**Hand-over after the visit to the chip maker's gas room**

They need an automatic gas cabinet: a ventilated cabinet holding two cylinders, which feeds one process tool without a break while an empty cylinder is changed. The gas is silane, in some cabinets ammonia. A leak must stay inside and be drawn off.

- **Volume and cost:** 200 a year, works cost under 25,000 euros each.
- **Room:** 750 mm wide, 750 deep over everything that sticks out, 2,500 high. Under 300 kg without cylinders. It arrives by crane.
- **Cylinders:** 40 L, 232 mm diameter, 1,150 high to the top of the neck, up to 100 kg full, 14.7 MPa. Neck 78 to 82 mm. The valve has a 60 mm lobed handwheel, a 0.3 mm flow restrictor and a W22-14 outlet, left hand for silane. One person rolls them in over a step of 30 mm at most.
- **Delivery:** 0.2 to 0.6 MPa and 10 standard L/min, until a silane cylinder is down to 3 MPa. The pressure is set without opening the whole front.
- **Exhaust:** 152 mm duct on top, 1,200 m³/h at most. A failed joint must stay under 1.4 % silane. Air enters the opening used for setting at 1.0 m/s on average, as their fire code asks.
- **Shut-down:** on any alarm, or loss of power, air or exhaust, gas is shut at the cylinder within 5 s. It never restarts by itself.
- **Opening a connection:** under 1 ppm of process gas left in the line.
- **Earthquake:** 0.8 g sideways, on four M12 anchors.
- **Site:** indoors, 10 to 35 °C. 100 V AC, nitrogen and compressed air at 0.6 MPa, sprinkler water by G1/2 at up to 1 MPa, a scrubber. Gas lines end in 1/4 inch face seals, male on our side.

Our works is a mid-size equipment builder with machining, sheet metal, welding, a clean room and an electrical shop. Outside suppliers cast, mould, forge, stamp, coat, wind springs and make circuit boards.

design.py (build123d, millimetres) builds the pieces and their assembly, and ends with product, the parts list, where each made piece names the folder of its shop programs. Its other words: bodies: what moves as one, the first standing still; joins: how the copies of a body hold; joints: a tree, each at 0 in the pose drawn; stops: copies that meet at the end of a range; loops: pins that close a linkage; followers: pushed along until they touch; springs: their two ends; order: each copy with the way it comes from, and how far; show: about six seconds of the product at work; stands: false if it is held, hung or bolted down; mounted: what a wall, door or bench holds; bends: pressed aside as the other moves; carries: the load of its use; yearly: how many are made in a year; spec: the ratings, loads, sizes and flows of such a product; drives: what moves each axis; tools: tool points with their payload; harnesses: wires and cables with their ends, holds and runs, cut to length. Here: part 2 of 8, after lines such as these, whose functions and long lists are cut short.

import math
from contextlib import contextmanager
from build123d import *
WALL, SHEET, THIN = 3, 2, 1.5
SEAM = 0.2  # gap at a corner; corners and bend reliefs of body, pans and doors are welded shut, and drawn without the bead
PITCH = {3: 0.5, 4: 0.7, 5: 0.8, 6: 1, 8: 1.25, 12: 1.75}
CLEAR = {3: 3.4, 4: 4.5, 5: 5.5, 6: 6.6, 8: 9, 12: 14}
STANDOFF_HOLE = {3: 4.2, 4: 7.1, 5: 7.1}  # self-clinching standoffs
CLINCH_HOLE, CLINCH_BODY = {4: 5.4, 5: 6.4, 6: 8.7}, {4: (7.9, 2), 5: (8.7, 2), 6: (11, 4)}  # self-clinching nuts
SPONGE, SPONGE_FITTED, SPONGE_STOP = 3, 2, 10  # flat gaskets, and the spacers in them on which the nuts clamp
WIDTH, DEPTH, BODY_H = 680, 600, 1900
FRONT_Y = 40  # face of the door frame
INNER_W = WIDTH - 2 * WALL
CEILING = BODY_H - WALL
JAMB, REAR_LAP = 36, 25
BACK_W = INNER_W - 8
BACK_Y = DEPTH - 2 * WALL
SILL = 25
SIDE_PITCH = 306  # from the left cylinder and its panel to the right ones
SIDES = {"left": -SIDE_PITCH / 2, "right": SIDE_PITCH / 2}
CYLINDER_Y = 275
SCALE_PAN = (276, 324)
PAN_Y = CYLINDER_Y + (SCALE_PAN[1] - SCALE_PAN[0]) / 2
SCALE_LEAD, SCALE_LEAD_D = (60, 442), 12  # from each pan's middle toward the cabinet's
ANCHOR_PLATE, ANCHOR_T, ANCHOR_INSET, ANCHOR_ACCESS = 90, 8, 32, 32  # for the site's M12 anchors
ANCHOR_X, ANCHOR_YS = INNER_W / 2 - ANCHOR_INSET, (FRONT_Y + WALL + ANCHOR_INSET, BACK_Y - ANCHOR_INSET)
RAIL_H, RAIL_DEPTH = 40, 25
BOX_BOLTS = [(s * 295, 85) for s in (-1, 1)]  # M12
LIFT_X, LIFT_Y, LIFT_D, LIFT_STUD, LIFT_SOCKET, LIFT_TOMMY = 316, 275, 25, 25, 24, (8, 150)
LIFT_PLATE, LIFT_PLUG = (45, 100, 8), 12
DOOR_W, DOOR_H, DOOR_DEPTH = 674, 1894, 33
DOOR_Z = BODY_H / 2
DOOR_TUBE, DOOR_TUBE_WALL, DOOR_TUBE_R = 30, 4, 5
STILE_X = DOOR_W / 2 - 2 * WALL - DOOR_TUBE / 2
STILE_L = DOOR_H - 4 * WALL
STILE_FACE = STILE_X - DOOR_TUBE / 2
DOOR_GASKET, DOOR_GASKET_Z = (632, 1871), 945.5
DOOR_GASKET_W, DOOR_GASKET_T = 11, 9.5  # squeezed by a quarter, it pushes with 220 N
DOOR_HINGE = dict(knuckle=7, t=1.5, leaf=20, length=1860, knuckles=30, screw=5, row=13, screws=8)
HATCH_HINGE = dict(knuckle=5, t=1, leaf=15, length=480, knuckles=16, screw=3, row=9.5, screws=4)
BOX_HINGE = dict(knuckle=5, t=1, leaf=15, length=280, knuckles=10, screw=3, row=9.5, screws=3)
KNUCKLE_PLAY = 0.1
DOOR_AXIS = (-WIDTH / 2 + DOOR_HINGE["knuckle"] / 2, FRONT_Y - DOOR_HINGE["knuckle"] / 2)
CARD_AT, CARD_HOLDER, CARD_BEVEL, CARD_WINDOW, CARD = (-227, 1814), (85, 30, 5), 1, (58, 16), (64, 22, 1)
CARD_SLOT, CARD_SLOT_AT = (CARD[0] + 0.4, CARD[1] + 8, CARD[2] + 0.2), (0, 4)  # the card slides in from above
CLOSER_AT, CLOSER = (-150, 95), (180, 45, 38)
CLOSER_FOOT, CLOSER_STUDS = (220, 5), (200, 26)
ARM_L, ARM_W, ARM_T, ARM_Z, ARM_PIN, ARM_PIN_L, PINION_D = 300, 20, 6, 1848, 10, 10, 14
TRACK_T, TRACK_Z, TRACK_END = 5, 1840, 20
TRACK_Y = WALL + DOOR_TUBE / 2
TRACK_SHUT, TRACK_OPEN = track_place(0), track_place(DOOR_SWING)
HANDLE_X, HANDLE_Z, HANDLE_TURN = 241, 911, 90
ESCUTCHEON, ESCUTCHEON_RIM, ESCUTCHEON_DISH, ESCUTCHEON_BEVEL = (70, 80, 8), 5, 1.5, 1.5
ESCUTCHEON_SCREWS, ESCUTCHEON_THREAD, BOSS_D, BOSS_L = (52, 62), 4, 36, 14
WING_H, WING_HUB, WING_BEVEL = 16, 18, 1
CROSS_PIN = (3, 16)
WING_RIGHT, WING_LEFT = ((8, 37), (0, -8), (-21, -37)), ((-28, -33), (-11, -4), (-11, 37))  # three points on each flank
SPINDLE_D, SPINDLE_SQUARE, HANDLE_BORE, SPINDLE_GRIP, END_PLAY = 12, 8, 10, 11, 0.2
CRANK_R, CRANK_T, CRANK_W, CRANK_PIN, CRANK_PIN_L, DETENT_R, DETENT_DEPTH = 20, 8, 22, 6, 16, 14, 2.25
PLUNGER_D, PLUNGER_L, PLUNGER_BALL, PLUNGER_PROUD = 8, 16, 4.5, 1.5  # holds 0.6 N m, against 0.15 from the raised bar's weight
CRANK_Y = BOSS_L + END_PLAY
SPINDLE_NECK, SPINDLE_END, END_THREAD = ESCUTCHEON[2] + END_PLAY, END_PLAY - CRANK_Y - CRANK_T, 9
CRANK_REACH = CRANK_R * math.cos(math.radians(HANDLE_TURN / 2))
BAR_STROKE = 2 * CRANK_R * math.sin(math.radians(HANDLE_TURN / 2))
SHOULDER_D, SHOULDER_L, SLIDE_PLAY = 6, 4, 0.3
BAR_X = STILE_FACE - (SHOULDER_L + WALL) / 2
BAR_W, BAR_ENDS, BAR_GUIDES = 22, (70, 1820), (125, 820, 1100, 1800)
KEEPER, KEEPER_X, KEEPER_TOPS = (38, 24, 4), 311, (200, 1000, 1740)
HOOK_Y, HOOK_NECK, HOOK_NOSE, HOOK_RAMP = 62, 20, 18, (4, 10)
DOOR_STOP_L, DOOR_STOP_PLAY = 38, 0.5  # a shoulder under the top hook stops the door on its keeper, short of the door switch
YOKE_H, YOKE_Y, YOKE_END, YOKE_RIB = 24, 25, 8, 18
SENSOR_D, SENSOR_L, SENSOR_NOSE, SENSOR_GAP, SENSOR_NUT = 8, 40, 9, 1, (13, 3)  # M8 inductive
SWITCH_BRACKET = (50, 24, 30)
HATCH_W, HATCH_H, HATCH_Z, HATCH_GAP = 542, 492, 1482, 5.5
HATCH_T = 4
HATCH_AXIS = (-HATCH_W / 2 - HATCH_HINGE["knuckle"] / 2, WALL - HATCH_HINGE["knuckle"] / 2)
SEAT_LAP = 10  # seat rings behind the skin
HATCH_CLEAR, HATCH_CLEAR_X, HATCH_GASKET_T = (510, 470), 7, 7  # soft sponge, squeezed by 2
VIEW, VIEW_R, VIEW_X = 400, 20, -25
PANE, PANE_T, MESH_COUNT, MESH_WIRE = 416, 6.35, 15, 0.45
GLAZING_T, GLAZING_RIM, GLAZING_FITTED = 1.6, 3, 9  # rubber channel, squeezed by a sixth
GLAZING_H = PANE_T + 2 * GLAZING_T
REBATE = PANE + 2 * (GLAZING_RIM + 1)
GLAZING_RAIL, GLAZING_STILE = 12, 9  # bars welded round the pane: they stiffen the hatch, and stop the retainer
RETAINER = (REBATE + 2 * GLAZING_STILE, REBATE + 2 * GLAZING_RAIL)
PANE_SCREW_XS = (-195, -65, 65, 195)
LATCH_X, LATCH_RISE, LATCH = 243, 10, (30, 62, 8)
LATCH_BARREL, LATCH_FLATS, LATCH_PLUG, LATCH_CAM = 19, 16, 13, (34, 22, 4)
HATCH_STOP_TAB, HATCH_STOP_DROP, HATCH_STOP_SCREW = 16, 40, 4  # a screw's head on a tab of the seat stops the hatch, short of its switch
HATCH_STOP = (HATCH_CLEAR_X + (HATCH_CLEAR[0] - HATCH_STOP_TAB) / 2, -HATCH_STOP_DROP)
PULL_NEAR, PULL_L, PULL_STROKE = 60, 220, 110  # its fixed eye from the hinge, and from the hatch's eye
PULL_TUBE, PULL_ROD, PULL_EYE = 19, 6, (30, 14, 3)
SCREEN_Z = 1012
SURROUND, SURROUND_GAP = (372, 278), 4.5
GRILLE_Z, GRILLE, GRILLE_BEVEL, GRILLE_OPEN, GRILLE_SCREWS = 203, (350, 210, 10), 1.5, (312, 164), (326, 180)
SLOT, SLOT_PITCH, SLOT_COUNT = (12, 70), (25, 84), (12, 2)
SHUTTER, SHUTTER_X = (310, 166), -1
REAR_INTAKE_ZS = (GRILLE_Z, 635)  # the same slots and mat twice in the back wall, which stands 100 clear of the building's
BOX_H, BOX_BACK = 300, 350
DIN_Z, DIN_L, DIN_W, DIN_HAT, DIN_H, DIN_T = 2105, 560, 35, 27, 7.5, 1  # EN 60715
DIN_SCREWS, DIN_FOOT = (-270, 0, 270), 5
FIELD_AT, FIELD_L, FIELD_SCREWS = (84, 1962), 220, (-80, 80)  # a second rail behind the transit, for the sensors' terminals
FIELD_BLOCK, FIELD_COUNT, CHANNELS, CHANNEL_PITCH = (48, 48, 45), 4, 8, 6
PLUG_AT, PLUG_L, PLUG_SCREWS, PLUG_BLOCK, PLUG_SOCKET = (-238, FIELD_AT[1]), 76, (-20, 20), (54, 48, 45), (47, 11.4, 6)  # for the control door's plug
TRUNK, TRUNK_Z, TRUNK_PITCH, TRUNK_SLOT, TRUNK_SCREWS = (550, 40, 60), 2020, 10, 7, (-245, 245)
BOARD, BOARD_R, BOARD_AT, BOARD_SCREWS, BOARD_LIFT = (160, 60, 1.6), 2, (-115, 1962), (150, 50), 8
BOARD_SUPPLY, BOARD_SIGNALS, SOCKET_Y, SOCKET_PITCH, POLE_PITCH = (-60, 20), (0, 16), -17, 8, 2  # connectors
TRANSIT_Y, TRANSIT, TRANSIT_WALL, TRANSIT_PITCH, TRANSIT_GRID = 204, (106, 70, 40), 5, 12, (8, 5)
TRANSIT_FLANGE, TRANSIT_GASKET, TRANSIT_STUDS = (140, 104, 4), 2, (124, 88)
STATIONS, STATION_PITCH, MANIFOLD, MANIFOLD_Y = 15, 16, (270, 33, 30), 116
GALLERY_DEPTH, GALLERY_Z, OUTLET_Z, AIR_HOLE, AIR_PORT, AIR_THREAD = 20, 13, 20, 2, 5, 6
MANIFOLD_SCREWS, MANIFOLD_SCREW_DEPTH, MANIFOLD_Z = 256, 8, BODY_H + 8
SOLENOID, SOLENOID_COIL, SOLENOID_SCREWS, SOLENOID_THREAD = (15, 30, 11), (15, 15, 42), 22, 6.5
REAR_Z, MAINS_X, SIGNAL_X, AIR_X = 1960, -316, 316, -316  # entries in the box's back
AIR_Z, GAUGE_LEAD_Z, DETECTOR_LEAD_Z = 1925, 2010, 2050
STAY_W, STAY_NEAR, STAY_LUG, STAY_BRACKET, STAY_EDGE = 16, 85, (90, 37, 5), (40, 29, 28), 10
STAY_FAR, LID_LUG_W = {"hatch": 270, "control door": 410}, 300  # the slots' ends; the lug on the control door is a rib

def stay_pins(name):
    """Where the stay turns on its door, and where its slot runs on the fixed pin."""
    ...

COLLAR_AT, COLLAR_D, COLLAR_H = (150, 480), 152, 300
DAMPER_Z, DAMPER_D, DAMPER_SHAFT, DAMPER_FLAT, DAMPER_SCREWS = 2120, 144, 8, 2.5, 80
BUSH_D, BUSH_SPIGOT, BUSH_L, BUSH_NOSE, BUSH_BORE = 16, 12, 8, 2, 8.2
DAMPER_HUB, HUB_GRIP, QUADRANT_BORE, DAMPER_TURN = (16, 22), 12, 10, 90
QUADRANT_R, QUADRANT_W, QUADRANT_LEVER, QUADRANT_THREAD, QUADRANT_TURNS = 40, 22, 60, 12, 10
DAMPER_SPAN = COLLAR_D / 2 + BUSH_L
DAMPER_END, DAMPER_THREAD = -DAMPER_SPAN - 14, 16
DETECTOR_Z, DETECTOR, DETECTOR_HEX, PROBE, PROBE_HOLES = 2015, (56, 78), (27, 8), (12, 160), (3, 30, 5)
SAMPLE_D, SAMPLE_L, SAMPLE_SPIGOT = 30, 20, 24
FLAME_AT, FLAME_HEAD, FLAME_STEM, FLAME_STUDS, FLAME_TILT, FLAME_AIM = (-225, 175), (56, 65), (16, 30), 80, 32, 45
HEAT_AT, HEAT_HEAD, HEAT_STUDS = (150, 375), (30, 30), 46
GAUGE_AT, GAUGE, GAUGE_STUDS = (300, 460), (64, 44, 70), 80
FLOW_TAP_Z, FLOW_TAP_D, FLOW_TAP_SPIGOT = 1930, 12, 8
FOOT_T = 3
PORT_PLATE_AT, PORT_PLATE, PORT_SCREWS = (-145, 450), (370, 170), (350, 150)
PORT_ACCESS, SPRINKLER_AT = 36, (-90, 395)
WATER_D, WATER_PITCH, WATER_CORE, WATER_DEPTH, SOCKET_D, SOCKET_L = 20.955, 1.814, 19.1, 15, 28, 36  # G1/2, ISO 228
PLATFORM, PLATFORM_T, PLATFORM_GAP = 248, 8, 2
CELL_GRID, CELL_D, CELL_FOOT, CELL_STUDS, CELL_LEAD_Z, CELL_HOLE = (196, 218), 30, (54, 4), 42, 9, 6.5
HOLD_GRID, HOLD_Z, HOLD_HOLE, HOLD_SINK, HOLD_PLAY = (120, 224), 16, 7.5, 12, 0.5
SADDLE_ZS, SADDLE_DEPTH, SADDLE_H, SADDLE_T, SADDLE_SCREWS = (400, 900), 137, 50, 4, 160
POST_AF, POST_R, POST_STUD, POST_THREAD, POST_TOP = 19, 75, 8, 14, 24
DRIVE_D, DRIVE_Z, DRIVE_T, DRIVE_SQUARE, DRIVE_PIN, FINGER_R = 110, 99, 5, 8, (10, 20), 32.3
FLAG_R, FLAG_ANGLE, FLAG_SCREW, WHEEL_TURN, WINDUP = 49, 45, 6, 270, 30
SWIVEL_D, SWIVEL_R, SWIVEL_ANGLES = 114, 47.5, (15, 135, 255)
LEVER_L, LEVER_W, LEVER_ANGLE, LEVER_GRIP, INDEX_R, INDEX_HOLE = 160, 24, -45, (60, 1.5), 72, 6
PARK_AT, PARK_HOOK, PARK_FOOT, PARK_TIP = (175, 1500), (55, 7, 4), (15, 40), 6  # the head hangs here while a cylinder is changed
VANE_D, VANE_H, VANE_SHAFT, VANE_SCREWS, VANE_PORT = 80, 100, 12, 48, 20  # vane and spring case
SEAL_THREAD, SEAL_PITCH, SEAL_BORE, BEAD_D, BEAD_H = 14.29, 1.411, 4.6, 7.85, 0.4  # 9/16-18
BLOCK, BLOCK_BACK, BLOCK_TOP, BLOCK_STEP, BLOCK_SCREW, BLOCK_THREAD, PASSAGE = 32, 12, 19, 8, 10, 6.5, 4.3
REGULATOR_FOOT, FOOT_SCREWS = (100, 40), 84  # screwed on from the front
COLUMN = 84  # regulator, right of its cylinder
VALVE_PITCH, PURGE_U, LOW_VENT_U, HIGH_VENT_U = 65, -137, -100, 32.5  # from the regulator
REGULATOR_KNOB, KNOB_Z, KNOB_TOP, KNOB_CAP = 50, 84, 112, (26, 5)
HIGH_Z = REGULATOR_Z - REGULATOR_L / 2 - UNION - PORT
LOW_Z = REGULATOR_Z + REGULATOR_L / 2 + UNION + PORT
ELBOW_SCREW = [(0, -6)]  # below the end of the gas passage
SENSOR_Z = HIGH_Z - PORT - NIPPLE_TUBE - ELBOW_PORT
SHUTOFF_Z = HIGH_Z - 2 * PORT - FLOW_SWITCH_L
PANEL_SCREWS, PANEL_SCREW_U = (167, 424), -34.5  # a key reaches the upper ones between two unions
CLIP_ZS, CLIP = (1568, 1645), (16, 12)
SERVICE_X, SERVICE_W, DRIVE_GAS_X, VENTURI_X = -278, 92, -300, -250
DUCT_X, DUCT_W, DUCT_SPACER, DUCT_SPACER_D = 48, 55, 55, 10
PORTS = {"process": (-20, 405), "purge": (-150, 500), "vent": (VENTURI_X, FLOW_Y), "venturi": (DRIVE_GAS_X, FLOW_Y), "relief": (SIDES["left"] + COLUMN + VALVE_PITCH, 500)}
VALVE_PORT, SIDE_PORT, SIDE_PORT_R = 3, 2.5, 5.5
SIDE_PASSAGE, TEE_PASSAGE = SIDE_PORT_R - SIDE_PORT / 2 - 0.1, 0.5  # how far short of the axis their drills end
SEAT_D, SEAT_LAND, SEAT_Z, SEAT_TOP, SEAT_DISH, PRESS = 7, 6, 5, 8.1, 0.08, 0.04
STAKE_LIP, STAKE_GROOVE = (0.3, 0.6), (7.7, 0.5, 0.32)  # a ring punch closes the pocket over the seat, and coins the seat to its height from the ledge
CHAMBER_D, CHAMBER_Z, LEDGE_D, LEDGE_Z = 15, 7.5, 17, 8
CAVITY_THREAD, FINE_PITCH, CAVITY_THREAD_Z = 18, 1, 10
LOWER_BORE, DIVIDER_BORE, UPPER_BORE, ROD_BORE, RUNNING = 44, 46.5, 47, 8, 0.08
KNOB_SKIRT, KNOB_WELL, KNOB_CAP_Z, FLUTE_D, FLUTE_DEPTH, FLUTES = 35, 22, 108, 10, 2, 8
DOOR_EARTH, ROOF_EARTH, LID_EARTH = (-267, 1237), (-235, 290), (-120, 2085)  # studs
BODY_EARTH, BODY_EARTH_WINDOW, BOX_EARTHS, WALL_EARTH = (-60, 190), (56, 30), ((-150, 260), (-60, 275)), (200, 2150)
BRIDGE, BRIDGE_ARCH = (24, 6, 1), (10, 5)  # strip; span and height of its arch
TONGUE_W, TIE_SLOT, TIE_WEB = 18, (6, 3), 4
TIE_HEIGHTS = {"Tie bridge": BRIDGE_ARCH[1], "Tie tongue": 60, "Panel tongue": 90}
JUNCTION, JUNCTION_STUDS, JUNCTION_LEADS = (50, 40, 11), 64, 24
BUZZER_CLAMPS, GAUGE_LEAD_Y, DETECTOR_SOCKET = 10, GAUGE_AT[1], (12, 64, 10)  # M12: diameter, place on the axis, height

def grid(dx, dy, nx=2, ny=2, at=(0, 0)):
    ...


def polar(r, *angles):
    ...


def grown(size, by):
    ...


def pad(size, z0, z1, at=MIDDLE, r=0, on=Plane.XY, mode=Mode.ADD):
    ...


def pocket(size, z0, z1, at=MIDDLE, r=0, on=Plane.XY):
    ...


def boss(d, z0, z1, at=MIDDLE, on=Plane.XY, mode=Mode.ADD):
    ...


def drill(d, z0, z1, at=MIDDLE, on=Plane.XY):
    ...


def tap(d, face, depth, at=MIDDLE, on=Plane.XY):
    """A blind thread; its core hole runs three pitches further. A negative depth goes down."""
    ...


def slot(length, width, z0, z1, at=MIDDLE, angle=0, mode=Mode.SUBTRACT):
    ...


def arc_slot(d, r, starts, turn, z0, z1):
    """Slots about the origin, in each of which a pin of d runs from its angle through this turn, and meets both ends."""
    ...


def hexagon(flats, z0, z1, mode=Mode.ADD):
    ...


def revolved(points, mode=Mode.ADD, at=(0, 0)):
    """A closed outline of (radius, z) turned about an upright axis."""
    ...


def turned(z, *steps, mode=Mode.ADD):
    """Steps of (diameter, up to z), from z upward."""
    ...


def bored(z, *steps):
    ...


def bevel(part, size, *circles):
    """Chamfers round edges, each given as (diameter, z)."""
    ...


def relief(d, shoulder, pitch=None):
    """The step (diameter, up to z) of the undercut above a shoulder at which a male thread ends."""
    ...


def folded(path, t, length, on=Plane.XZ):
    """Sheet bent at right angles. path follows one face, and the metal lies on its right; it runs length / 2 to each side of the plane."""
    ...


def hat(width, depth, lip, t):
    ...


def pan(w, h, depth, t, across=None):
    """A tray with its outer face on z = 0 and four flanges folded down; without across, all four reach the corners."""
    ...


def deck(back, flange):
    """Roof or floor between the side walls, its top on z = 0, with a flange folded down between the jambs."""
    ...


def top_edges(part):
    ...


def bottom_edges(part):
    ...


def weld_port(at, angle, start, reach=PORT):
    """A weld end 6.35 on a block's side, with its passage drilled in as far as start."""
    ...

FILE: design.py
def valve_cavity(at, staked):
    """Thread, diaphragm ledge, chamber and seat pocket, as milled or as staked; the side port leads to a weld end on top."""
    for d, floor in ((CAVITY_THREAD, CAVITY_THREAD_Z), (LEDGE_D, LEDGE_Z), (CHAMBER_D, CHAMBER_Z), (VALVE_PORT, 0)):
        drill(d, floor, BLOCK_TOP, [at])
    (lip, high), (ring, wide, deep), r = STAKE_LIP, STAKE_GROOVE, SEAT_D / 2
    if staked:
        revolved([(0, SEAT_Z), (r, SEAT_Z), (r, CHAMBER_Z - high), (r - lip, CHAMBER_Z), (0, CHAMBER_Z)], Mode.SUBTRACT, at)
        revolved([((ring - wide) / 2, CHAMBER_Z), (ring / 2, CHAMBER_Z - deep), ((ring + wide) / 2, CHAMBER_Z)], Mode.SUBTRACT, at)
    else:
        drill(SEAT_D, SEAT_Z, CHAMBER_Z, [at])
    drill(SIDE_PORT, 0, CHAMBER_Z, [(at[0], at[1] + SIDE_PORT_R)])
    weld_port(at, 90, SIDE_PASSAGE)


def block_screws(second=(0, 0)):
    return [(-BLOCK_SCREW, -BLOCK_SCREW), (second[0] + BLOCK_SCREW, second[1] + BLOCK_SCREW)]


def hinge_screws(hinge, way=1):
    """Heights of a leaf's screws from its middle; those of the two leaves miss each other."""
    step = hinge["length"] / hinge["screws"]
    return [way * (step * (i + 0.35) - hinge["length"] / 2) for i in range(hinge["screws"])]


def shifted(points, x, y):
    return [(x + u, y + v) for u, v in points]


# Screws from behind a gas panel, from the regulator's column and the floor
ANGLE_VALVES = {"purge": (PURGE_U, HIGH_Z), "low vent": (LOW_VENT_U, LOW_Z), "shut-off": (VALVE_PITCH, SHUTOFF_Z)}
BLOCK_SCREWS = [
    *shifted(block_screws((VALVE_PITCH, 0)), 0, HIGH_Z), *shifted(block_screws((0, VALVE_PITCH)), 0, LOW_Z), *shifted(ELBOW_SCREW, 0, SENSOR_Z),
    *[screw for valve in ANGLE_VALVES.values() for screw in shifted(block_screws(), *valve)],
    *[(PURGE_U, z) for z in CLIP_ZS]]
KNOB_FLUTES = polar((REGULATOR_KNOB + FLUTE_D) / 2 - FLUTE_DEPTH, *range(0, 360, 360 // FLUTES))
PANEL_RAIL_XS = [SERVICE_X, DUCT_X, *[x + COLUMN + PANEL_SCREW_U + s * PANEL_SCREWS[0] / 2 for x in SIDES.values() for s in (-1, 1)]]
SADDLE_RAIL_XS = [x + s * SADDLE_SCREWS / 2 for x in SIDES.values() for s in (-1, 1)]
CELLS, HOLD_DOWNS = grid(*CELL_GRID, at=(0, CYLINDER_Y)), grid(*HOLD_GRID, at=(0, CYLINDER_Y))
CELL_HOLES = [p for cell in CELLS for p in grid(CELL_STUDS, 0, 2, 1, cell)]
SCALE_LEADS = [(x - math.copysign(SCALE_LEAD[0], x), SCALE_LEAD[1]) for x in SIDES.values()]
GLAZING_RAILS, GLAZING_STILES = grid(0, REBATE + GLAZING_RAIL, 1, 2, (VIEW_X, 0)), grid(REBATE + GLAZING_STILE, 0, 2, 1, (VIEW_X, 0))
PANE_SCREWS = [(x + u, z) for x, z in GLAZING_RAILS for u in PANE_SCREW_XS]
PORT_HOLES = grid(PORT_SCREWS[0] / 2, PORT_SCREWS[1], 3, 2, PORT_PLATE_AT)
GAUGE_HOLES, FOOT_HOLES = grid(0, GAUGE_STUDS, 1, 2, GAUGE_AT), grid(FOOT_SCREWS, 0, 2, 1)
PULL_PINS = [(HATCH_AXIS[0] + PULL_NEAR + u, stay_pins("hatch")[0].Y, HATCH_Z - RETAINER[1] / 2) for u in (0, PULL_L)]  # on the door, on the hatch
CLOSER_HOLES, HEAT_HOLES = grid(*CLOSER_STUDS, at=CLOSER_AT), grid(HEAT_STUDS, 0, 2, 1, HEAT_AT)
FLAME_HOLES = shifted(polar(FLAME_STUDS / 2, FLAME_AIM - 90, FLAME_AIM + 90), *FLAME_AT)
TRANSIT_AT, TRANSIT_HOLES = (DUCT_X, TRANSIT_Y), grid(TRANSIT_STUDS[0] / 2, TRANSIT_STUDS[1], 3)
LIFT_POINTS = grid(2 * LIFT_X, 0, 2, 1, (0, LIFT_Y))
REAR_INTAKE_STUDS = [p for z in REAR_INTAKE_ZS for p in grid(*GRILLE_SCREWS, at=(0, z))]
STATION_XS = [x for x, _ in grid(STATION_PITCH, 0, STATIONS, 1)]
SOLENOID_HOLES = grid(STATION_PITCH, SOLENOID_SCREWS, STATIONS, 2, (0, MANIFOLD[1] / 2))
BOARD_HOLES, SOCKETS = grid(BOARD_SCREWS[0] / 2, BOARD_SCREWS[1], 3), grid(SOCKET_PITCH, 0, STATIONS, 1, (0, SOCKET_Y))
FIELD_HOLES, FIELD_BLOCKS = [(FIELD_AT[0] + x, FIELD_AT[1]) for x in FIELD_SCREWS], grid(FIELD_BLOCK[0], 0, FIELD_COUNT, 1, FIELD_AT)
PLUG_HOLES, JUNCTION_HOLES = [(PLUG_AT[0] + x, PLUG_AT[1]) for x in PLUG_SCREWS], grid(JUNCTION_STUDS, 0, 2, 1, (0, CYLINDER_Y))
GEAR_NUTS = [(x, DIN_Z) for x in DIN_SCREWS] + [(x, TRUNK_Z) for x in TRUNK_SCREWS] + FIELD_HOLES + PLUG_HOLES
DETENTS = polar(DETENT_R, 180 - HANDLE_TURN / 2, 180 + HANDLE_TURN / 2)
REAR_ENTRIES = [(SIGNAL_X, REAR_Z), (SIGNAL_X, GAUGE_LEAD_Z), (SIGNAL_X, DETECTOR_LEAD_Z), (AIR_X, AIR_Z)]
MANIFOLD_FEET = grid(MANIFOLD_SCREWS, 0, 2, 1, (DUCT_X, MANIFOLD_Y + MANIFOLD_SCREW_DEPTH))
VANE_HOLES, FINGERS, POST_HOLES = polar(VANE_SCREWS / 2, 60, 180, 300), polar(FINGER_R, 90, 210, 330), polar(POST_R, 90, 270)
WHEEL_SENSORS, SWIVEL_SCREWS, INDEX_AT = polar(FLAG_R, FLAG_ANGLE, FLAG_ANGLE + WHEEL_TURN), polar(SWIVEL_R, *SWIVEL_ANGLES), polar(INDEX_R, LEVER_ANGLE)


# ======== Body ========
def make_right_wall():
    half = (DEPTH - FRONT_Y) / 2
    with BuildPart() as wall:
        folded([(-half, -JAMB), (-half, 0), (half, 0), (half, -REAR_LAP)], WALL, BODY_H)
    return wall.part


def make_left_wall():
    with BuildPart() as wall:
        add(make_right_wall())
        drill(CLEAR[DOOR_HINGE["screw"]], -DEPTH, 0, [(z, -DOOR_HINGE["knuckle"] / 2 - DOOR_HINGE["row"]) for z in hinge_screws(DOOR_HINGE, -1)], Plane.YZ)
    return wall.part


def make_back_wall():
    with BuildPart() as wall:
        pad((BACK_W, CEILING), -WALL, 0)
        for z in REAR_INTAKE_ZS:
            pocket(SLOT, -WALL, 0, grid(*SLOT_PITCH, *SLOT_COUNT, (0, z - CEILING / 2)), 2)
        drill(4, -WALL, 0, shifted(REAR_INTAKE_STUDS, 0, -CEILING / 2))
    return wall.part


def make_roof():
    with BuildPart() as roof:
        deck(DEPTH - WALL, JAMB)
        drill(COLLAR_D + SEAM, -WALL, 0, [COLLAR_AT])
        pocket(grown(TRANSIT, 1), -WALL, 0, [TRANSIT_AT], 5)
        drill(PORT_ACCESS, -WALL, 0, [*PORTS.values(), SPRINKLER_AT])
        drill(CLEAR[12], -WALL, 0, BOX_BOLTS + LIFT_POINTS)
        drill(6, -WALL, 0, [ROOF_EARTH, BODY_EARTH])
        drill(5, -WALL, 0, [*PORT_HOLES, *CLOSER_HOLES, *FLAME_HOLES, *HEAT_HOLES])
        drill(4, -WALL, 0, shifted(TRANSIT_HOLES, *TRANSIT_AT))
        drill(4, -WALL, 0, [*GAUGE_HOLES, GAUGE_AT])  # two studs and the suction tap
    return roof.part


def make_floor():
    with BuildPart() as floor:
        deck(BACK_Y, SILL)
        pocket(grown((PLATFORM, PLATFORM), PLATFORM_GAP), -WALL, 0, grid(SIDE_PITCH, 0, 2, 1, (0, CYLINDER_Y)), 10)
        drill(ANCHOR_ACCESS, -WALL, 0, [(x, y) for x in (-ANCHOR_X, ANCHOR_X) for y in ANCHOR_YS])
        drill(SCALE_LEAD_D, -WALL, 0, SCALE_LEADS)
    return floor.part


def make_scale_pan():
    with BuildPart() as pit:
        pan(*SCALE_PAN, SILL - WALL, WALL)
        drill(4, -WALL, 0, shifted(CELL_HOLES + JUNCTION_HOLES, 0, -PAN_Y))
        drill(STANDOFF_HOLE[5], -WALL, 0, shifted(HOLD_DOWNS, 0, -PAN_Y))
    return pit.part


def make_anchor_plate():
    """About its hole; the edges toward -x and -y are welded into a corner of the body."""
    middle = ANCHOR_PLATE / 2 - ANCHOR_INSET
    with BuildPart() as plate:
        pad((ANCHOR_PLATE, ANCHOR_PLATE), 0, ANCHOR_T, [(middle, middle)], 4)
        drill(CLEAR[12], 0, ANCHOR_T)
    return plate.part


def make_lifting_plate():
    """About its hole; it lies under the roof, and its edge toward x is welded to a side wall."""
    wide, _, t = LIFT_PLATE
    with BuildPart() as plate:
        pad(LIFT_PLATE, 0, t, [(INNER_W / 2 - LIFT_X - wide / 2, 0)], 4)
        drill(CLEAR[12], 0, t)
    return plate.part


def make_lifting_post():
    neck, top, (d, high) = -2 * PITCH[12], BOX_H - SHEET, LIFT_TOMMY
    with BuildPart() as post:
        turned(-LIFT_STUD, (12, neck), relief(12, neck), (LIFT_D, top))
        bevel(post, 1, (12, -LIFT_STUD))
        tap(12, top, -LIFT_SOCKET)  # for an eye bolt DIN 580
        drill(d, -LIFT_D, LIFT_D, [(0, high)], Plane.XZ)  # for a tommy bar
    return post.part


def make_lifting_plug():
    with BuildPart() as plug:  # ISO 4026 M12
        boss(12, -LIFT_PLUG, 0)
        hexagon(6, -5, 0, Mode.SUBTRACT)
    return plug.part


def cross_rail(xs):
    with BuildPart() as rail:
        pan(INNER_W, RAIL_H, RAIL_DEPTH, WALL)
        drill(CLINCH_HOLE[6], -WALL, 0, [(x, 0) for x in xs])
    return rail.part


def make_panel_rail():
    return cross_rail(PANEL_RAIL_XS)


def make_saddle_rail():
    return cross_rail(SADDLE_RAIL_XS)


def make_latch_keeper():
    with BuildPart() as keeper:
        pad(KEEPER, -KEEPER[2], 0, r=2)
    return keeper.part


def make_switch_bracket():
    with BuildPart() as bracket:
        wall = INNER_W / 2 - BAR_X - WALL / 2
        folded([(wall - SWITCH_BRACKET[0], 0), (wall, 0), (wall, -SWITCH_BRACKET[2])], WALL, SWITCH_BRACKET[1])
        drill(SENSOR_D + 0.5, -WALL, 0)
    return bracket.part


def make_parking_hook():
    """From the wall along x; it goes through a post's hole in the head's ring."""
    (reach, high, t), (foot, tall) = PARK_HOOK, PARK_FOOT
    knee = reach - PARK_TIP - high
    with BuildPart() as hook:
        with BuildSketch() as outline:
            Polygon((0, -tall / 2), (t, -tall / 2), (foot, -high / 2), (knee, -high / 2), (reach, high / 2 + PARK_TIP), (reach - high - 1, high / 2 + PARK_TIP),
                    (knee - 1, high / 2), (foot, high / 2), (t, tall / 2), (0, tall / 2), align=None)
            fillet([v for v in outline.vertices() if v.X > 1], 1.5)
        extrude(amount=t / 2, both=True)
    return hook.part


def make_door_gasket():
    with BuildPart() as gasket:
        pad(DOOR_GASKET, 0, DOOR_GASKET_T)
        pocket(grown(DOOR_GASKET, -DOOR_GASKET_W), 0, DOOR_GASKET_T)
    return gasket.part


def make_floor_plug():
    with BuildPart() as plug:
        turned(-WALL - 2, (ANCHOR_ACCESS + 1, -WALL), (ANCHOR_ACCESS, 0), (ANCHOR_ACCESS + 5, 1.5))
        drill(ANCHOR_ACCESS - 3, -WALL - 2, 0)
    return plug.part


def make_floor_grommet():
    with BuildPart() as grommet:
        turned(-WALL - 2, (SCALE_LEAD_D + 3, -WALL), (SCALE_LEAD_D, 0), (SCALE_LEAD_D + 3, 2))
        drill(SCALE_LEAD_D - 3, -WALL - 2, 2)
    return grommet.part


def make_tie_bridge():
    """The loom lies along x on its arch."""
    (length, wide, t), (span, high) = BRIDGE, BRIDGE_ARCH
    with BuildPart() as bridge:
        folded(shifted(hat(span, high, (length - span) / 2, t), 0, high), t, wide)
    return bridge.part


def make_tie_tongue(piece):
    """Welded on by its edge at y = 0; the loom lies along x on its rounded tip."""
    length = TIE_HEIGHTS[piece]
    with BuildPart() as tongue:
        pad((TONGUE_W, length), -WALL / 2, WALL / 2, [(0, length / 2)])
        fillet(tongue.edges().filter_by(Axis.Z).group_by(Axis.Y)[-1], TIE_WEB)
        pocket(TIE_SLOT, -WALL, WALL, [(0, length - TIE_WEB - TIE_SLOT[1] / 2)], 1)
    return tongue.part


# ======== Exhaust and roof fittings ========
def make_exhaust_collar():
    with BuildPart() as collar:
        boss(COLLAR_D, 0, COLLAR_H)
        drill(COLLAR_D - 2 * THIN, 0, COLLAR_H)
        drill(BUSH_SPIGOT + SEAM, -COLLAR_D, COLLAR_D, [(0, DAMPER_Z - CEILING)], Plane.YZ)
        drill(FLOW_TAP_SPIGOT + SEAM, 0, COLLAR_D, [(0, FLOW_TAP_Z - CEILING)], Plane.XZ)
        drill(BUSH_SPIGOT + SEAM, 0, COLLAR_D, [(0, DAMPER_Z - QUADRANT_R - CEILING)], Plane.YZ)
        drill(SAMPLE_SPIGOT + SEAM, 0, COLLAR_D, [(0, DETECTOR_Z - CEILING)], Plane.YZ)
    return collar.part


def make_flow_tap():
    with BuildPart() as socket:
        turned(-THIN, (FLOW_TAP_SPIGOT, 0), (FLOW_TAP_D, BUSH_L))
        bevel(socket, 0.4, (FLOW_TAP_SPIGOT, -THIN))
        drill(AIR_PORT, -THIN, BUSH_L)
    return socket.part


def make_sample_socket():
    with BuildPart() as socket:
        turned(-WALL, (SAMPLE_SPIGOT, 0), (SAMPLE_D, SAMPLE_L))
        bevel(socket, 0.5, (SAMPLE_SPIGOT, -WALL), (SAMPLE_D, SAMPLE_L))
        bored(-WALL, (WATER_CORE, SAMPLE_L - WATER_DEPTH), (WATER_D, SAMPLE_L))  # G1/2
    return socket.part


def make_damper_bush():
    with BuildPart() as bush:
        turned(-BUSH_NOSE, (BUSH_SPIGOT, 0), (BUSH_D, BUSH_L))
        bevel(bush, 0.4, (BUSH_SPIGOT, -BUSH_NOSE))
        drill(BUSH_BORE, -BUSH_NOSE, BUSH_L)  # both are reamed in line after welding
    return bush.part


def make_damper_shaft():
    with BuildPart() as shaft:
        boss(DAMPER_SHAFT, DAMPER_END, DAMPER_SPAN + HUB_GRIP)
        chamfer(top_edges(shaft) + bottom_edges(shaft), 0.8)
        pocket((DAMPER_SHAFT, DAMPER_D + 1), DAMPER_FLAT, DAMPER_SHAFT, on=Plane.XZ)  # flat for the blade
        drill(3, -DAMPER_SHAFT, DAMPER_SHAFT, grid(0, DAMPER_SCREWS, 1, 2), Plane.XZ)
        drill(CROSS_PIN[0], -DAMPER_SHAFT, DAMPER_SHAFT, [(0, DAMPER_SPAN + HUB_GRIP / 2)], Plane.XZ)
    return shaft.part


def make_damper_hub():
    d, length = DAMPER_HUB
    with BuildPart() as hub:
        turned(0, DAMPER_HUB, (QUADRANT_BORE - SEAM, length + WALL))
        drill(DAMPER_SHAFT + 0.1, 0, HUB_GRIP + 1)
        bevel(hub, 0.4, (d, 0), (DAMPER_SHAFT + 0.1, 0), (QUADRANT_BORE - SEAM, length + WALL))
        drill(CROSS_PIN[0], -d, d, [(0, HUB_GRIP / 2)], Plane.XZ)
    return hub.part


def make_damper_quadrant():
    """Its tail is the lever, and lies in the blade's plane. The slot's ends are the stops for open and shut."""
    with BuildPart() as quadrant:
        with BuildSketch():
            Circle(QUADRANT_R + QUADRANT_W / 2)
            Rectangle(2 * QUADRANT_R, 2 * QUADRANT_R, align=(Align.MIN, Align.MAX), mode=Mode.INTERSECT)
            SlotCenterPoint(((QUADRANT_R - QUADRANT_LEVER) / 2, 0), (QUADRANT_R, 0), QUADRANT_W)
            SlotCenterPoint((0, -QUADRANT_R / 2), (0, -QUADRANT_R), QUADRANT_W)
            fillet(vertices().sort_by_distance((-QUADRANT_W / 2, -QUADRANT_W / 2))[0], 5)
        extrude(amount=WALL)
        drill(QUADRANT_BORE, 0, WALL)
        arc_slot(6, QUADRANT_R, [0], -DAMPER_TURN, 0, WALL)
    return quadrant.part


def make_quadrant_post():
    top = BUSH_L + DAMPER_HUB[1]
    with BuildPart() as post:
        turned(-BUSH_NOSE, (BUSH_SPIGOT, 0), (BUSH_D, top))
        bevel(post, 0.4, (BUSH_SPIGOT, -BUSH_NOSE))
        tap(6, top, -QUADRANT_THREAD)
    return post.part


def make_damper_blade():
    with BuildPart() as blade:
        boss(DAMPER_D, 0, THIN)
        drill(CLEAR[3], 0, THIN, grid(DAMPER_SCREWS, 0, 2, 1))
    return blade.part


def port_sheet(t, port, sprinkler, stud):
    with BuildPart() as sheet:
        pad(PORT_PLATE, 0, t, [PORT_PLATE_AT], 5)
        drill(port, 0, t, list(PORTS.values()))
        drill(sprinkler, 0, t, [SPRINKLER_AT])
        drill(stud, 0, t, PORT_HOLES)
    return sheet.part


def make_port_plate():
    return port_sheet(WALL, SEAL_THREAD + 0.5, SOCKET_D - 2 + SEAM, CLEAR[5])


def make_port_gasket():
    return port_sheet(SPONGE, PORT_ACCESS, PORT_ACCESS, SPONGE_STOP)


def make_sprinkler_socket():
    with BuildPart() as socket:
        turned(0, (SOCKET_D - 2, WALL), (SOCKET_D, SOCKET_L))
        bevel(socket, 0.5, (SOCKET_D - 2, 0), (SOCKET_D, SOCKET_L))
        bored(0, (WATER_D, WATER_DEPTH), (WATER_CORE, SOCKET_L - WATER_DEPTH), (WATER_D, SOCKET_L))  # G1/2 at both ends
    return socket.part


def make_sprinkler():
    with BuildPart() as head:
        turned(-44, (28, -42.5), (5, -9), (WATER_D, 12))  # deflector, bulb, thread
        hexagon(24, -9, -2)
        pad((3, 5), -42.5, -9, grid(19, 0, 2, 1))
        drill(11, -6, 12)
    return head.part


def make_gas_detector():
    (d, length), (hole, pitch, count) = PROBE, PROBE_HOLES
    with BuildPart() as detector:
        turned(-length, (d, -12), (WATER_D, DETECTOR_HEX[1]), DETECTOR)  # probe, G1/2, cell and relays
        hexagon(DETECTOR_HEX[0], 0, DETECTOR_HEX[1])
        fillet(top_edges(detector), 4)
        boss(DETECTOR_SOCKET[0], -DETECTOR[0] / 2 - DETECTOR_SOCKET[2], 0, [(0, DETECTOR_SOCKET[1])], Plane.XZ)
        drill(d - 2, 1 - length, DETECTOR_HEX[1])
        drill(hole, -d, d, grid(0, pitch, 1, count, (0, -SAMPLE_L - COLLAR_D / 2)), Plane.XZ)
    return detector.part


def make_flame_detector():
    (d, length), (stem, high) = FLAME_HEAD, FLAME_STEM
    back = Plane(Pos(0, 0, high) * Rot(FLAME_TILT, 0, 0))
    with BuildPart() as detector:
        slot(FLAME_STUDS + 16, 2 * stem, 0, FOOT_T, mode=Mode.ADD)
        boss(stem, 0, high + stem / 2)
        boss(d, 0, length, on=back)
        drill(d - 14, length - 3, length, on=back)  # window
        drill(CLEAR[5], 0, FOOT_T, grid(FLAME_STUDS, 0, 2, 1))
    return detector.part

def make_heat_detector():
    with BuildPart() as detector:
        slot(HEAT_STUDS + 16, HEAT_HEAD[0] + 2, 0, FOOT_T, mode=Mode.ADD)
        turned(0, HEAT_HEAD, (16, HEAT_HEAD[1] + 14))  # the bimetal sits in the tip
        fillet(top_edges(detector), 3)
        drill(CLEAR[5], 0, FOOT_T, grid(HEAT_STUDS, 0, 2, 1))
    return detector.part


def make_suction_gauge():
    with BuildPart() as gauge:
        pad((GAUGE_STUDS + 12, GAUGE[1]), 0, FOOT_T, r=4)
        pad(GAUGE, 0, GAUGE[2], r=5)
        drill(54, -GAUGE[1] / 2, 2 - GAUGE[1] / 2, [(0, GAUGE[2] / 2 + 2)], Plane.XZ)  # dial
        drill(CLEAR[4], 0, FOOT_T, grid(GAUGE_STUDS / 2, 0, 3, 1))
        drill(AIR_PORT, GAUGE[0] / 2 - AIR_THREAD, GAUGE[0] / 2, [(0, FLOW_TAP_Z - BODY_H)], Plane.YZ)
    return gauge.part


# ======== Hinges, closer and stays ========
def hinge_leaf(hinge):
    """One leaf of a continuous hinge, its pin along z; the other is the same leaf turned over."""
    k, t, half, step = hinge["knuckle"], hinge["t"], hinge["length"] / 2, hinge["length"] / hinge["knuckles"]
    with BuildPart() as leaf:
        with BuildSketch():
            Circle(k / 2)
            with Locations((hinge["leaf"] / 2, (k - t) / 2)):
                Rectangle(hinge["leaf"], t)
            Circle(k / 2 - t, mode=Mode.SUBTRACT)
        extrude(amount=half, both=True)
        pocket((k + 1, step + KNUCKLE_PLAY), -k, k, grid(0, 2 * step, 1, hinge["knuckles"] // 2, (0, step / 2)), on=Plane.XZ)
        drill(CLEAR[hinge["screw"]], -k, k, [(hinge["row"], z) for z in hinge_screws(hinge)], Plane.XZ)
    return leaf.part


def hinge_pin(hinge):
    with BuildPart() as pin:
        turned(-hinge["length"] / 2, (hinge["knuckle"] - 2 * hinge["t"] - KNUCKLE_PLAY, hinge["length"] / 2), (hinge["knuckle"] - 0.5, hinge["length"] / 2 + 1))
    return pin.part


def make_door_hinge_leaf():
    return hinge_leaf(DOOR_HINGE)


def make_door_hinge_pin():
    return hinge_pin(DOOR_HINGE)


def make_hatch_hinge_leaf():
    return hinge_leaf(HATCH_HINGE)


def make_hatch_hinge_pin():
    return hinge_pin(HATCH_HINGE)


def make_box_hinge_leaf():
    return hinge_leaf(BOX_HINGE)


def make_box_hinge_pin():
    return hinge_pin(BOX_HINGE)


def make_closer_body():
    with BuildPart() as closer:
        pad(CLOSER, -CLOSER[2], 0, r=4)
        pad((CLOSER_FOOT[0], CLOSER[1]), -CLOSER_FOOT[1], 0, r=4)
        drill(CLEAR[5], -CLOSER_FOOT[1], 0, grid(*CLOSER_STUDS))
        drill(PINION_D + 0.1, -CLOSER[2], -8)
    return closer.part


def make_closer_arm():
    low = ARM_Z - CEILING
    with BuildPart() as arm:
        slot(ARM_L + ARM_W, ARM_W, low, low + ARM_T, [(ARM_L / 2, 0)], mode=Mode.ADD)
        boss(PINION_D, low, -8)
        drill(8, low, low + ARM_T, [(ARM_L, 0)])
    return arm.part


def make_closer_pin():
    with BuildPart() as pin:
        turned(-ARM_T, (8, 0), (ARM_PIN, ARM_PIN_L), (16, ARM_PIN_L + 7))
        hexagon(5, ARM_PIN_L + 3, ARM_PIN_L + 7, Mode.SUBTRACT)
    return pin.part


def make_closer_track():
    run = TRACK_SHUT - TRACK_OPEN + ARM_PIN + 4  # its left end stops the door
    with BuildPart() as track:
        pad((run + 2 * TRACK_END, DOOR_TUBE), 0, TRACK_T, [((run - ARM_PIN) / 2, 0)])
        slot(run, ARM_PIN + SLIDE_PLAY, 0, TRACK_T, [((run - ARM_PIN) / 2, 0)])
    return track.part


def make_stay(door):
    near, far, d = STAY_NEAR, STAY_FAR[door], SHOULDER_D + SLIDE_PLAY
    with BuildPart() as stay:
        slot(far + 2 * STAY_EDGE, STAY_W, 0, WALL, [(far / 2, 0)], mode=Mode.ADD)
        slot(far - near + SHOULDER_D, d, 0, WALL, [((near + far) / 2, 0)])
        drill(SHOULDER_D + 0.1, 0, WALL)
    return stay.part


def make_stay_lug(wide=STAY_LUG[0]):
    _, long, t = STAY_LUG
    with BuildPart() as lug:
        with BuildSketch() as outline:
            flank = [(wide / 2, STAY_EDGE - long), (wide / 2, STAY_EDGE - long + WALL), (STAY_EDGE, STAY_EDGE)]
            Polygon(*flank, *[(-x, y) for x, y in flank[::-1]], align=None)
            fillet(outline.vertices().group_by(Axis.Y)[-1], STAY_EDGE)
        extrude(amount=t)
        drill(5, 0, t)
    return lug.part


def make_stay_bracket():
    wide, shelf, leg = STAY_BRACKET
    with BuildPart() as bracket:
        folded([(STAY_EDGE, 0), (STAY_EDGE - shelf, 0), (STAY_EDGE - shelf, leg)], STAY_LUG[2], wide, Plane.YZ)
        drill(5, 0, STAY_LUG[2])
    return bracket.part


def pull_eye(way):
    """A gas spring's flat eye about z, its shank toward x or away from it."""
    reach, wide, t = PULL_EYE
    boss(wide, -t / 2, t / 2)
    pad((reach, wide), -t / 2, t / 2, [(way * reach / 2, 0)])
    drill(SHOULDER_D + 0.1, -t / 2, t / 2)


def make_gas_spring_tube():
    start, end = PULL_EYE[0], PULL_L - PULL_EYE[0] - 5
    with BuildPart() as tube:
        boss(PULL_TUBE, start, end, on=Plane.YZ)
        fillet(tube.edges().filter_by(GeomType.CIRCLE), 2)
        drill(PULL_ROD + 0.1, start + 5, end, on=Plane.YZ)
        pull_eye(1)
    return tube.part


def make_gas_spring_rod():
    with BuildPart() as rod:
        pull_eye(-1)
        boss(PULL_ROD, PULL_EYE[0] + 10 - PULL_L, -PULL_EYE[0], on=Plane.YZ)
    return rod.part


# ======== Door ========
def make_door_skin():
    with BuildPart() as skin:
        pan(DOOR_W, DOOR_H, DOOR_DEPTH, WALL)
        pocket(grown((HATCH_W, HATCH_H), HATCH_GAP), -WALL, 0, [(0, HATCH_Z - DOOR_Z)], 3)
        pocket(grown(SURROUND, SURROUND_GAP), -WALL, 0, [(0, SCREEN_Z - DOOR_Z)], 8)
        pocket((SHUTTER[0] + SLOT[0], SHUTTER[1] + 2 * SLIDE_PLAY), -WALL, 0, [(0, GRILLE_Z - DOOR_Z)], 3)  # guides and stops the shutter
        drill(CLEAR[4], -WALL, 0, grid(*GRILLE_SCREWS, at=(0, GRILLE_Z - DOOR_Z)))
        drill(BOSS_D + 0.5, -WALL, 0, [(HANDLE_X, HANDLE_Z - DOOR_Z)])
        drill(CLEAR[3], -WALL, 0, grid(*ESCUTCHEON_SCREWS, at=(HANDLE_X, HANDLE_Z - DOOR_Z)))
    return skin.part


def door_tube(length):
    size = (DOOR_TUBE, DOOR_TUBE)
    pad(size, -length / 2, length / 2, r=DOOR_TUBE_R)
    pocket(grown(size, -DOOR_TUBE_WALL), -length / 2, length / 2, r=DOOR_TUBE_R - DOOR_TUBE_WALL)


def make_hinge_stile():
    with BuildPart() as stile:
        door_tube(STILE_L)
        drill(DOOR_HINGE["screw"], -DOOR_TUBE / 2, 0, [(DOOR_AXIS[0] + DOOR_HINGE["row"] + STILE_X, z) for z in hinge_screws(DOOR_HINGE, -1)], Plane.XZ)
    return stile.part


def make_lock_stile():
    with BuildPart() as stile:
        door_tube(STILE_L)
        drill(5, -DOOR_TUBE / 2, 0, [(0, z - DOOR_Z) for z in BAR_GUIDES], Plane.YZ)
    return stile.part


def make_door_rail():
    with BuildPart() as rail:
        door_tube(2 * STILE_FACE)
        drill(4, 0, DOOR_TUBE / 2, on=Plane.YZ)  # vent for welding
    return rail.part


def make_card_holder():
    with BuildPart() as holder:
        pad(CARD_HOLDER, 0, CARD_HOLDER[2], r=4)
        chamfer(top_edges(holder), CARD_BEVEL)
        pocket(CARD_WINDOW, 0, CARD_HOLDER[2], r=2)
        pocket(CARD_SLOT, 0, CARD_SLOT[2], [CARD_SLOT_AT], 2)
    return holder.part


def make_gas_card():
    with BuildPart() as card:
        pad(CARD, 0, CARD[2], r=2)
    return card.part


# ======== Handle and latch ========
def make_handle_plate():
    with BuildPart() as plate:
        pad(ESCUTCHEON, 0, ESCUTCHEON[2], r=3)
        chamfer(top_edges(plate), ESCUTCHEON_BEVEL)
        pocket(grown(ESCUTCHEON, -ESCUTCHEON_RIM), ESCUTCHEON[2] - ESCUTCHEON_DISH, ESCUTCHEON[2], r=4)
        turned(-BOSS_L, (BOSS_D, 0), (WING_HUB, ESCUTCHEON[2]))
        drill(SPINDLE_D, -BOSS_L, ESCUTCHEON[2])
        bevel(plate, 0.5, (SPINDLE_D, ESCUTCHEON[2]))
        tap(3, 0, ESCUTCHEON_THREAD, grid(*ESCUTCHEON_SCREWS))
        with Locations(*[(x, y, -BOSS_L) for x, y in DETENTS]):
            Cone(DETENT_DEPTH, 0, DETENT_DEPTH, align=(Align.CENTER, Align.CENTER, Align.MIN), mode=Mode.SUBTRACT)  # detents: latched and free
    return plate.part


def make_handle():
    with BuildPart() as handle:
        with BuildSketch():
            with BuildLine():
                ThreePointArc(*WING_RIGHT)
                Line(WING_RIGHT[2], WING_LEFT[0])
                ThreePointArc(*WING_LEFT)
                Line(WING_LEFT[2], WING_RIGHT[0])
            make_face()
            Circle(WING_HUB / 2)
            fillet(vertices(), 3)
        extrude(amount=WING_H, dir=(0, 0, 1))
        chamfer(top_edges(handle), WING_BEVEL)
        drill(HANDLE_BORE, 0, SPINDLE_GRIP + 1)
        drill(CROSS_PIN[0], -WING_HUB, WING_HUB, [(0, SPINDLE_GRIP / 2)], Plane.YZ)
    return handle.part


def make_handle_spindle():
    with BuildPart() as spindle:
        turned(-CRANK_Y, (SPINDLE_D - RUNNING, SPINDLE_NECK), (HANDLE_BORE - 0.03, SPINDLE_NECK + SPINDLE_GRIP))
        chamfer(top_edges(spindle), 0.5)
        pad((SPINDLE_SQUARE, SPINDLE_SQUARE), SPINDLE_END, -CRANK_Y, r=0.5)
        tap(4, SPINDLE_END, END_THREAD)
        drill(CROSS_PIN[0], -SPINDLE_D, SPINDLE_D, [(0, SPINDLE_NECK + SPINDLE_GRIP / 2)], Plane.YZ)
    return spindle.part


def make_latch_crank():
    angle = -HANDLE_TURN / 2
    with BuildPart() as crank:
        slot(CRANK_R + DETENT_R + CRANK_W, CRANK_W, -CRANK_T, 0, polar((CRANK_R - DETENT_R) / 2, angle), angle, Mode.ADD)
        pocket((SPINDLE_SQUARE + 0.1, SPINDLE_SQUARE + 0.1), -CRANK_T, 0)
        drill(CRANK_PIN, -CRANK_T, 0, polar(CRANK_R, angle))
        drill(PLUNGER_D, -CRANK_T, 0, polar(-DETENT_R, angle))
    return crank.part


def make_ball_plunger():
    with BuildPart() as plunger:
        boss(PLUNGER_D, -PLUNGER_L, 0)
        bored(-0.6 * PLUNGER_L, (PLUNGER_BALL + 0.1, -0.2), (PLUNGER_BALL - 0.08, 0))  # the rolled lip keeps the ball
        pocket((1.2, PLUNGER_D), -PLUNGER_L, 1 - PLUNGER_L)
    return plunger.part


def make_plunger_ball():
    with BuildPart() as ball:
        with Locations((0, 0, PLUNGER_PROUD - PLUNGER_BALL / 2)):
            Sphere(PLUNGER_BALL / 2)
    return ball.part


def make_lock_bar():
    """Flat, with x back from the door's face and y up from the floor; three hooks drop behind the keepers."""
    grip = FRONT_Y + WALL + KEEPER[2]
    with BuildPart() as bar:
        with BuildSketch():
            with Locations((TRACK_Y, sum(BAR_ENDS) / 2)):
                Rectangle(BAR_W, BAR_ENDS[1] - BAR_ENDS[0])
            with Locations(*[(0, z) for z in KEEPER_TOPS]):
                Polygon((TRACK_Y, 2), (grip, 2), (grip, HOOK_RAMP[1] - HOOK_NOSE), (grip + HOOK_RAMP[0], -HOOK_NOSE),
                        (HOOK_Y, -HOOK_NOSE), (HOOK_Y, HOOK_NECK), (TRACK_Y, HOOK_NECK), align=None)
            with Locations((TRACK_Y, KEEPER_TOPS[2] - DOOR_STOP_L)):
                Rectangle(FRONT_Y + WALL - DOOR_STOP_PLAY - TRACK_Y, DOOR_STOP_L + HOOK_NECK, align=Align.MIN)
            fillet(vertices(), 1.5)
        extrude(amount=WALL)
        slot(BAR_STROKE + SHOULDER_D, SHOULDER_D + SLIDE_PLAY, 0, WALL, [(TRACK_Y, z - BAR_STROKE / 2) for z in BAR_GUIDES], 90)
    return bar.part


def make_lock_yoke():
    """The arm for the crank's pin, on a rib that stiffens the bar between its two middle guides."""
    low, high = [z - HANDLE_Z + BAR_STROKE / 2 for z in BAR_GUIDES[1:3]]
    reach, sweep_x = BAR_X - HANDLE_X - CRANK_REACH, CRANK_R - CRANK_REACH
    with BuildPart() as yoke:
        pad((reach + YOKE_END, YOKE_H), -WALL, 0, [((reach - YOKE_END) / 2, 0)])
        pad((YOKE_RIB, high - low + 2 * BAR_STROKE), -WALL, 0, [(reach - YOKE_RIB / 2, (low + high - BAR_STROKE) / 2)])
        fillet(yoke.edges().filter_by(Axis.Z), 3)
        slot(sweep_x + CRANK_PIN + 2, CRANK_PIN + SLIDE_PLAY, -WALL, 0, [(sweep_x / 2, 0)])
    return yoke.part


def make_shoulder_screw():
    with BuildPart() as screw:
        turned(-8, (5, 0), (SHOULDER_D, SHOULDER_L), (10, SHOULDER_L + 4.5))
        hexagon(3, SHOULDER_L + 2, SHOULDER_L + 4.5, Mode.SUBTRACT)
    return screw.part


# ======== Hatch ========
def make_hatch_seat():
    with BuildPart() as seat:
        pad(grown((HATCH_W, HATCH_H), HATCH_GAP + SEAT_LAP), -WALL, 0, r=3)
        pocket(HATCH_CLEAR, -WALL, 0, [(HATCH_CLEAR_X, 0)], 5)
        slot(2 * HATCH_STOP_TAB, HATCH_STOP_TAB, -WALL, 0, shifted([HATCH_STOP], HATCH_STOP_TAB / 2, 0), mode=Mode.ADD)
        drill(HATCH_STOP_SCREW, -WALL, 0, [HATCH_STOP])
        drill(6, -WALL, 0, shifted([DOOR_EARTH], 0, -HATCH_Z))
        drill(CLEAR[3], -WALL, 0, [(HATCH_AXIS[0] + HATCH_HINGE["row"], z) for z in hinge_screws(HATCH_HINGE)])
    return seat.part


def make_hatch_gasket():
    w, h = grown((HATCH_W, HATCH_H), HATCH_GAP - 0.5)
    left = HATCH_AXIS[0] + HATCH_HINGE["leaf"] + 1
    with BuildPart() as gasket:
        pad((w / 2 - left, h), 0, HATCH_GASKET_T, [((w / 2 + left) / 2, 0)], 3)
        pocket(HATCH_CLEAR, 0, HATCH_GASKET_T, [(HATCH_CLEAR_X, 0)], 5)
    return gasket.part


def make_hatch_frame():
    with BuildPart() as frame:
        with BuildSketch():
            RectangleRounded(HATCH_W, HATCH_H, 2)
            with Locations((VIEW_X, 0)):
                RectangleRounded(VIEW + 4, VIEW + 4, VIEW_R + 2, mode=Mode.SUBTRACT)
        extrude(amount=HATCH_T)
        with BuildSketch():
            with Locations((LATCH_X, LATCH_RISE)):
                Circle(LATCH_BARREL / 2 + 0.1)
                Rectangle(2 * LATCH_BARREL, LATCH_FLATS + 0.2, mode=Mode.INTERSECT)
        extrude(amount=HATCH_T, mode=Mode.SUBTRACT)
    return frame.part


def make_glazing_rail():
    with BuildPart() as rail:
        pad((GLAZING_FITTED, GLAZING_RAIL), -RETAINER[0] / 2, RETAINER[0] / 2)
        drill(4, -GLAZING_FITTED, GLAZING_FITTED, [(0, z) for z in PANE_SCREW_XS], Plane.YZ)
    return rail.part


def make_glazing_stile():
    with BuildPart() as stile:
        pad((GLAZING_STILE, GLAZING_FITTED), -REBATE / 2, REBATE / 2)
    return stile.part


def make_pane_glass():
    """The glass on one side of the wire."""
    with BuildPart() as glass:
        pad((PANE, PANE), MESH_WIRE / 2, PANE_T / 2)
    return glass.part


def make_pane_wire():
    """Diamond mesh within a selvedge: whole diamonds, and halves along the edges."""
    span = PANE - 2 * MESH_WIRE
    step = span / MESH_COUNT
    diamond = polar(step / 2 - MESH_WIRE / math.sqrt(2), 0, 90, 180, 270)
    cells = [[p for p in shifted(diamond, *middle) if max(map(abs, p)) < PANE / 2] for n in (MESH_COUNT, MESH_COUNT + 1) for middle in grid(step, step, n, n)]
    with BuildPart() as mesh:
        net = Face(Wire.make_rect(PANE, PANE), [Wire.make_polygon(cell) for cell in cells if len(cell) > 2])
        extrude(Pos(0, 0, -MESH_WIRE / 2) * net, amount=MESH_WIRE, dir=(0, 0, 1), clean=False)
    return mesh.part


def make_glazing_channel():
    with BuildPart() as rubber:
        pad(grown((PANE, PANE), GLAZING_RIM), -GLAZING_H / 2, GLAZING_H / 2, r=2)
        pocket((PANE, PANE), -PANE_T / 2, PANE_T / 2)
        pocket((VIEW, VIEW), -GLAZING_H / 2, GLAZING_H / 2, r=VIEW_R)
    return rubber.part
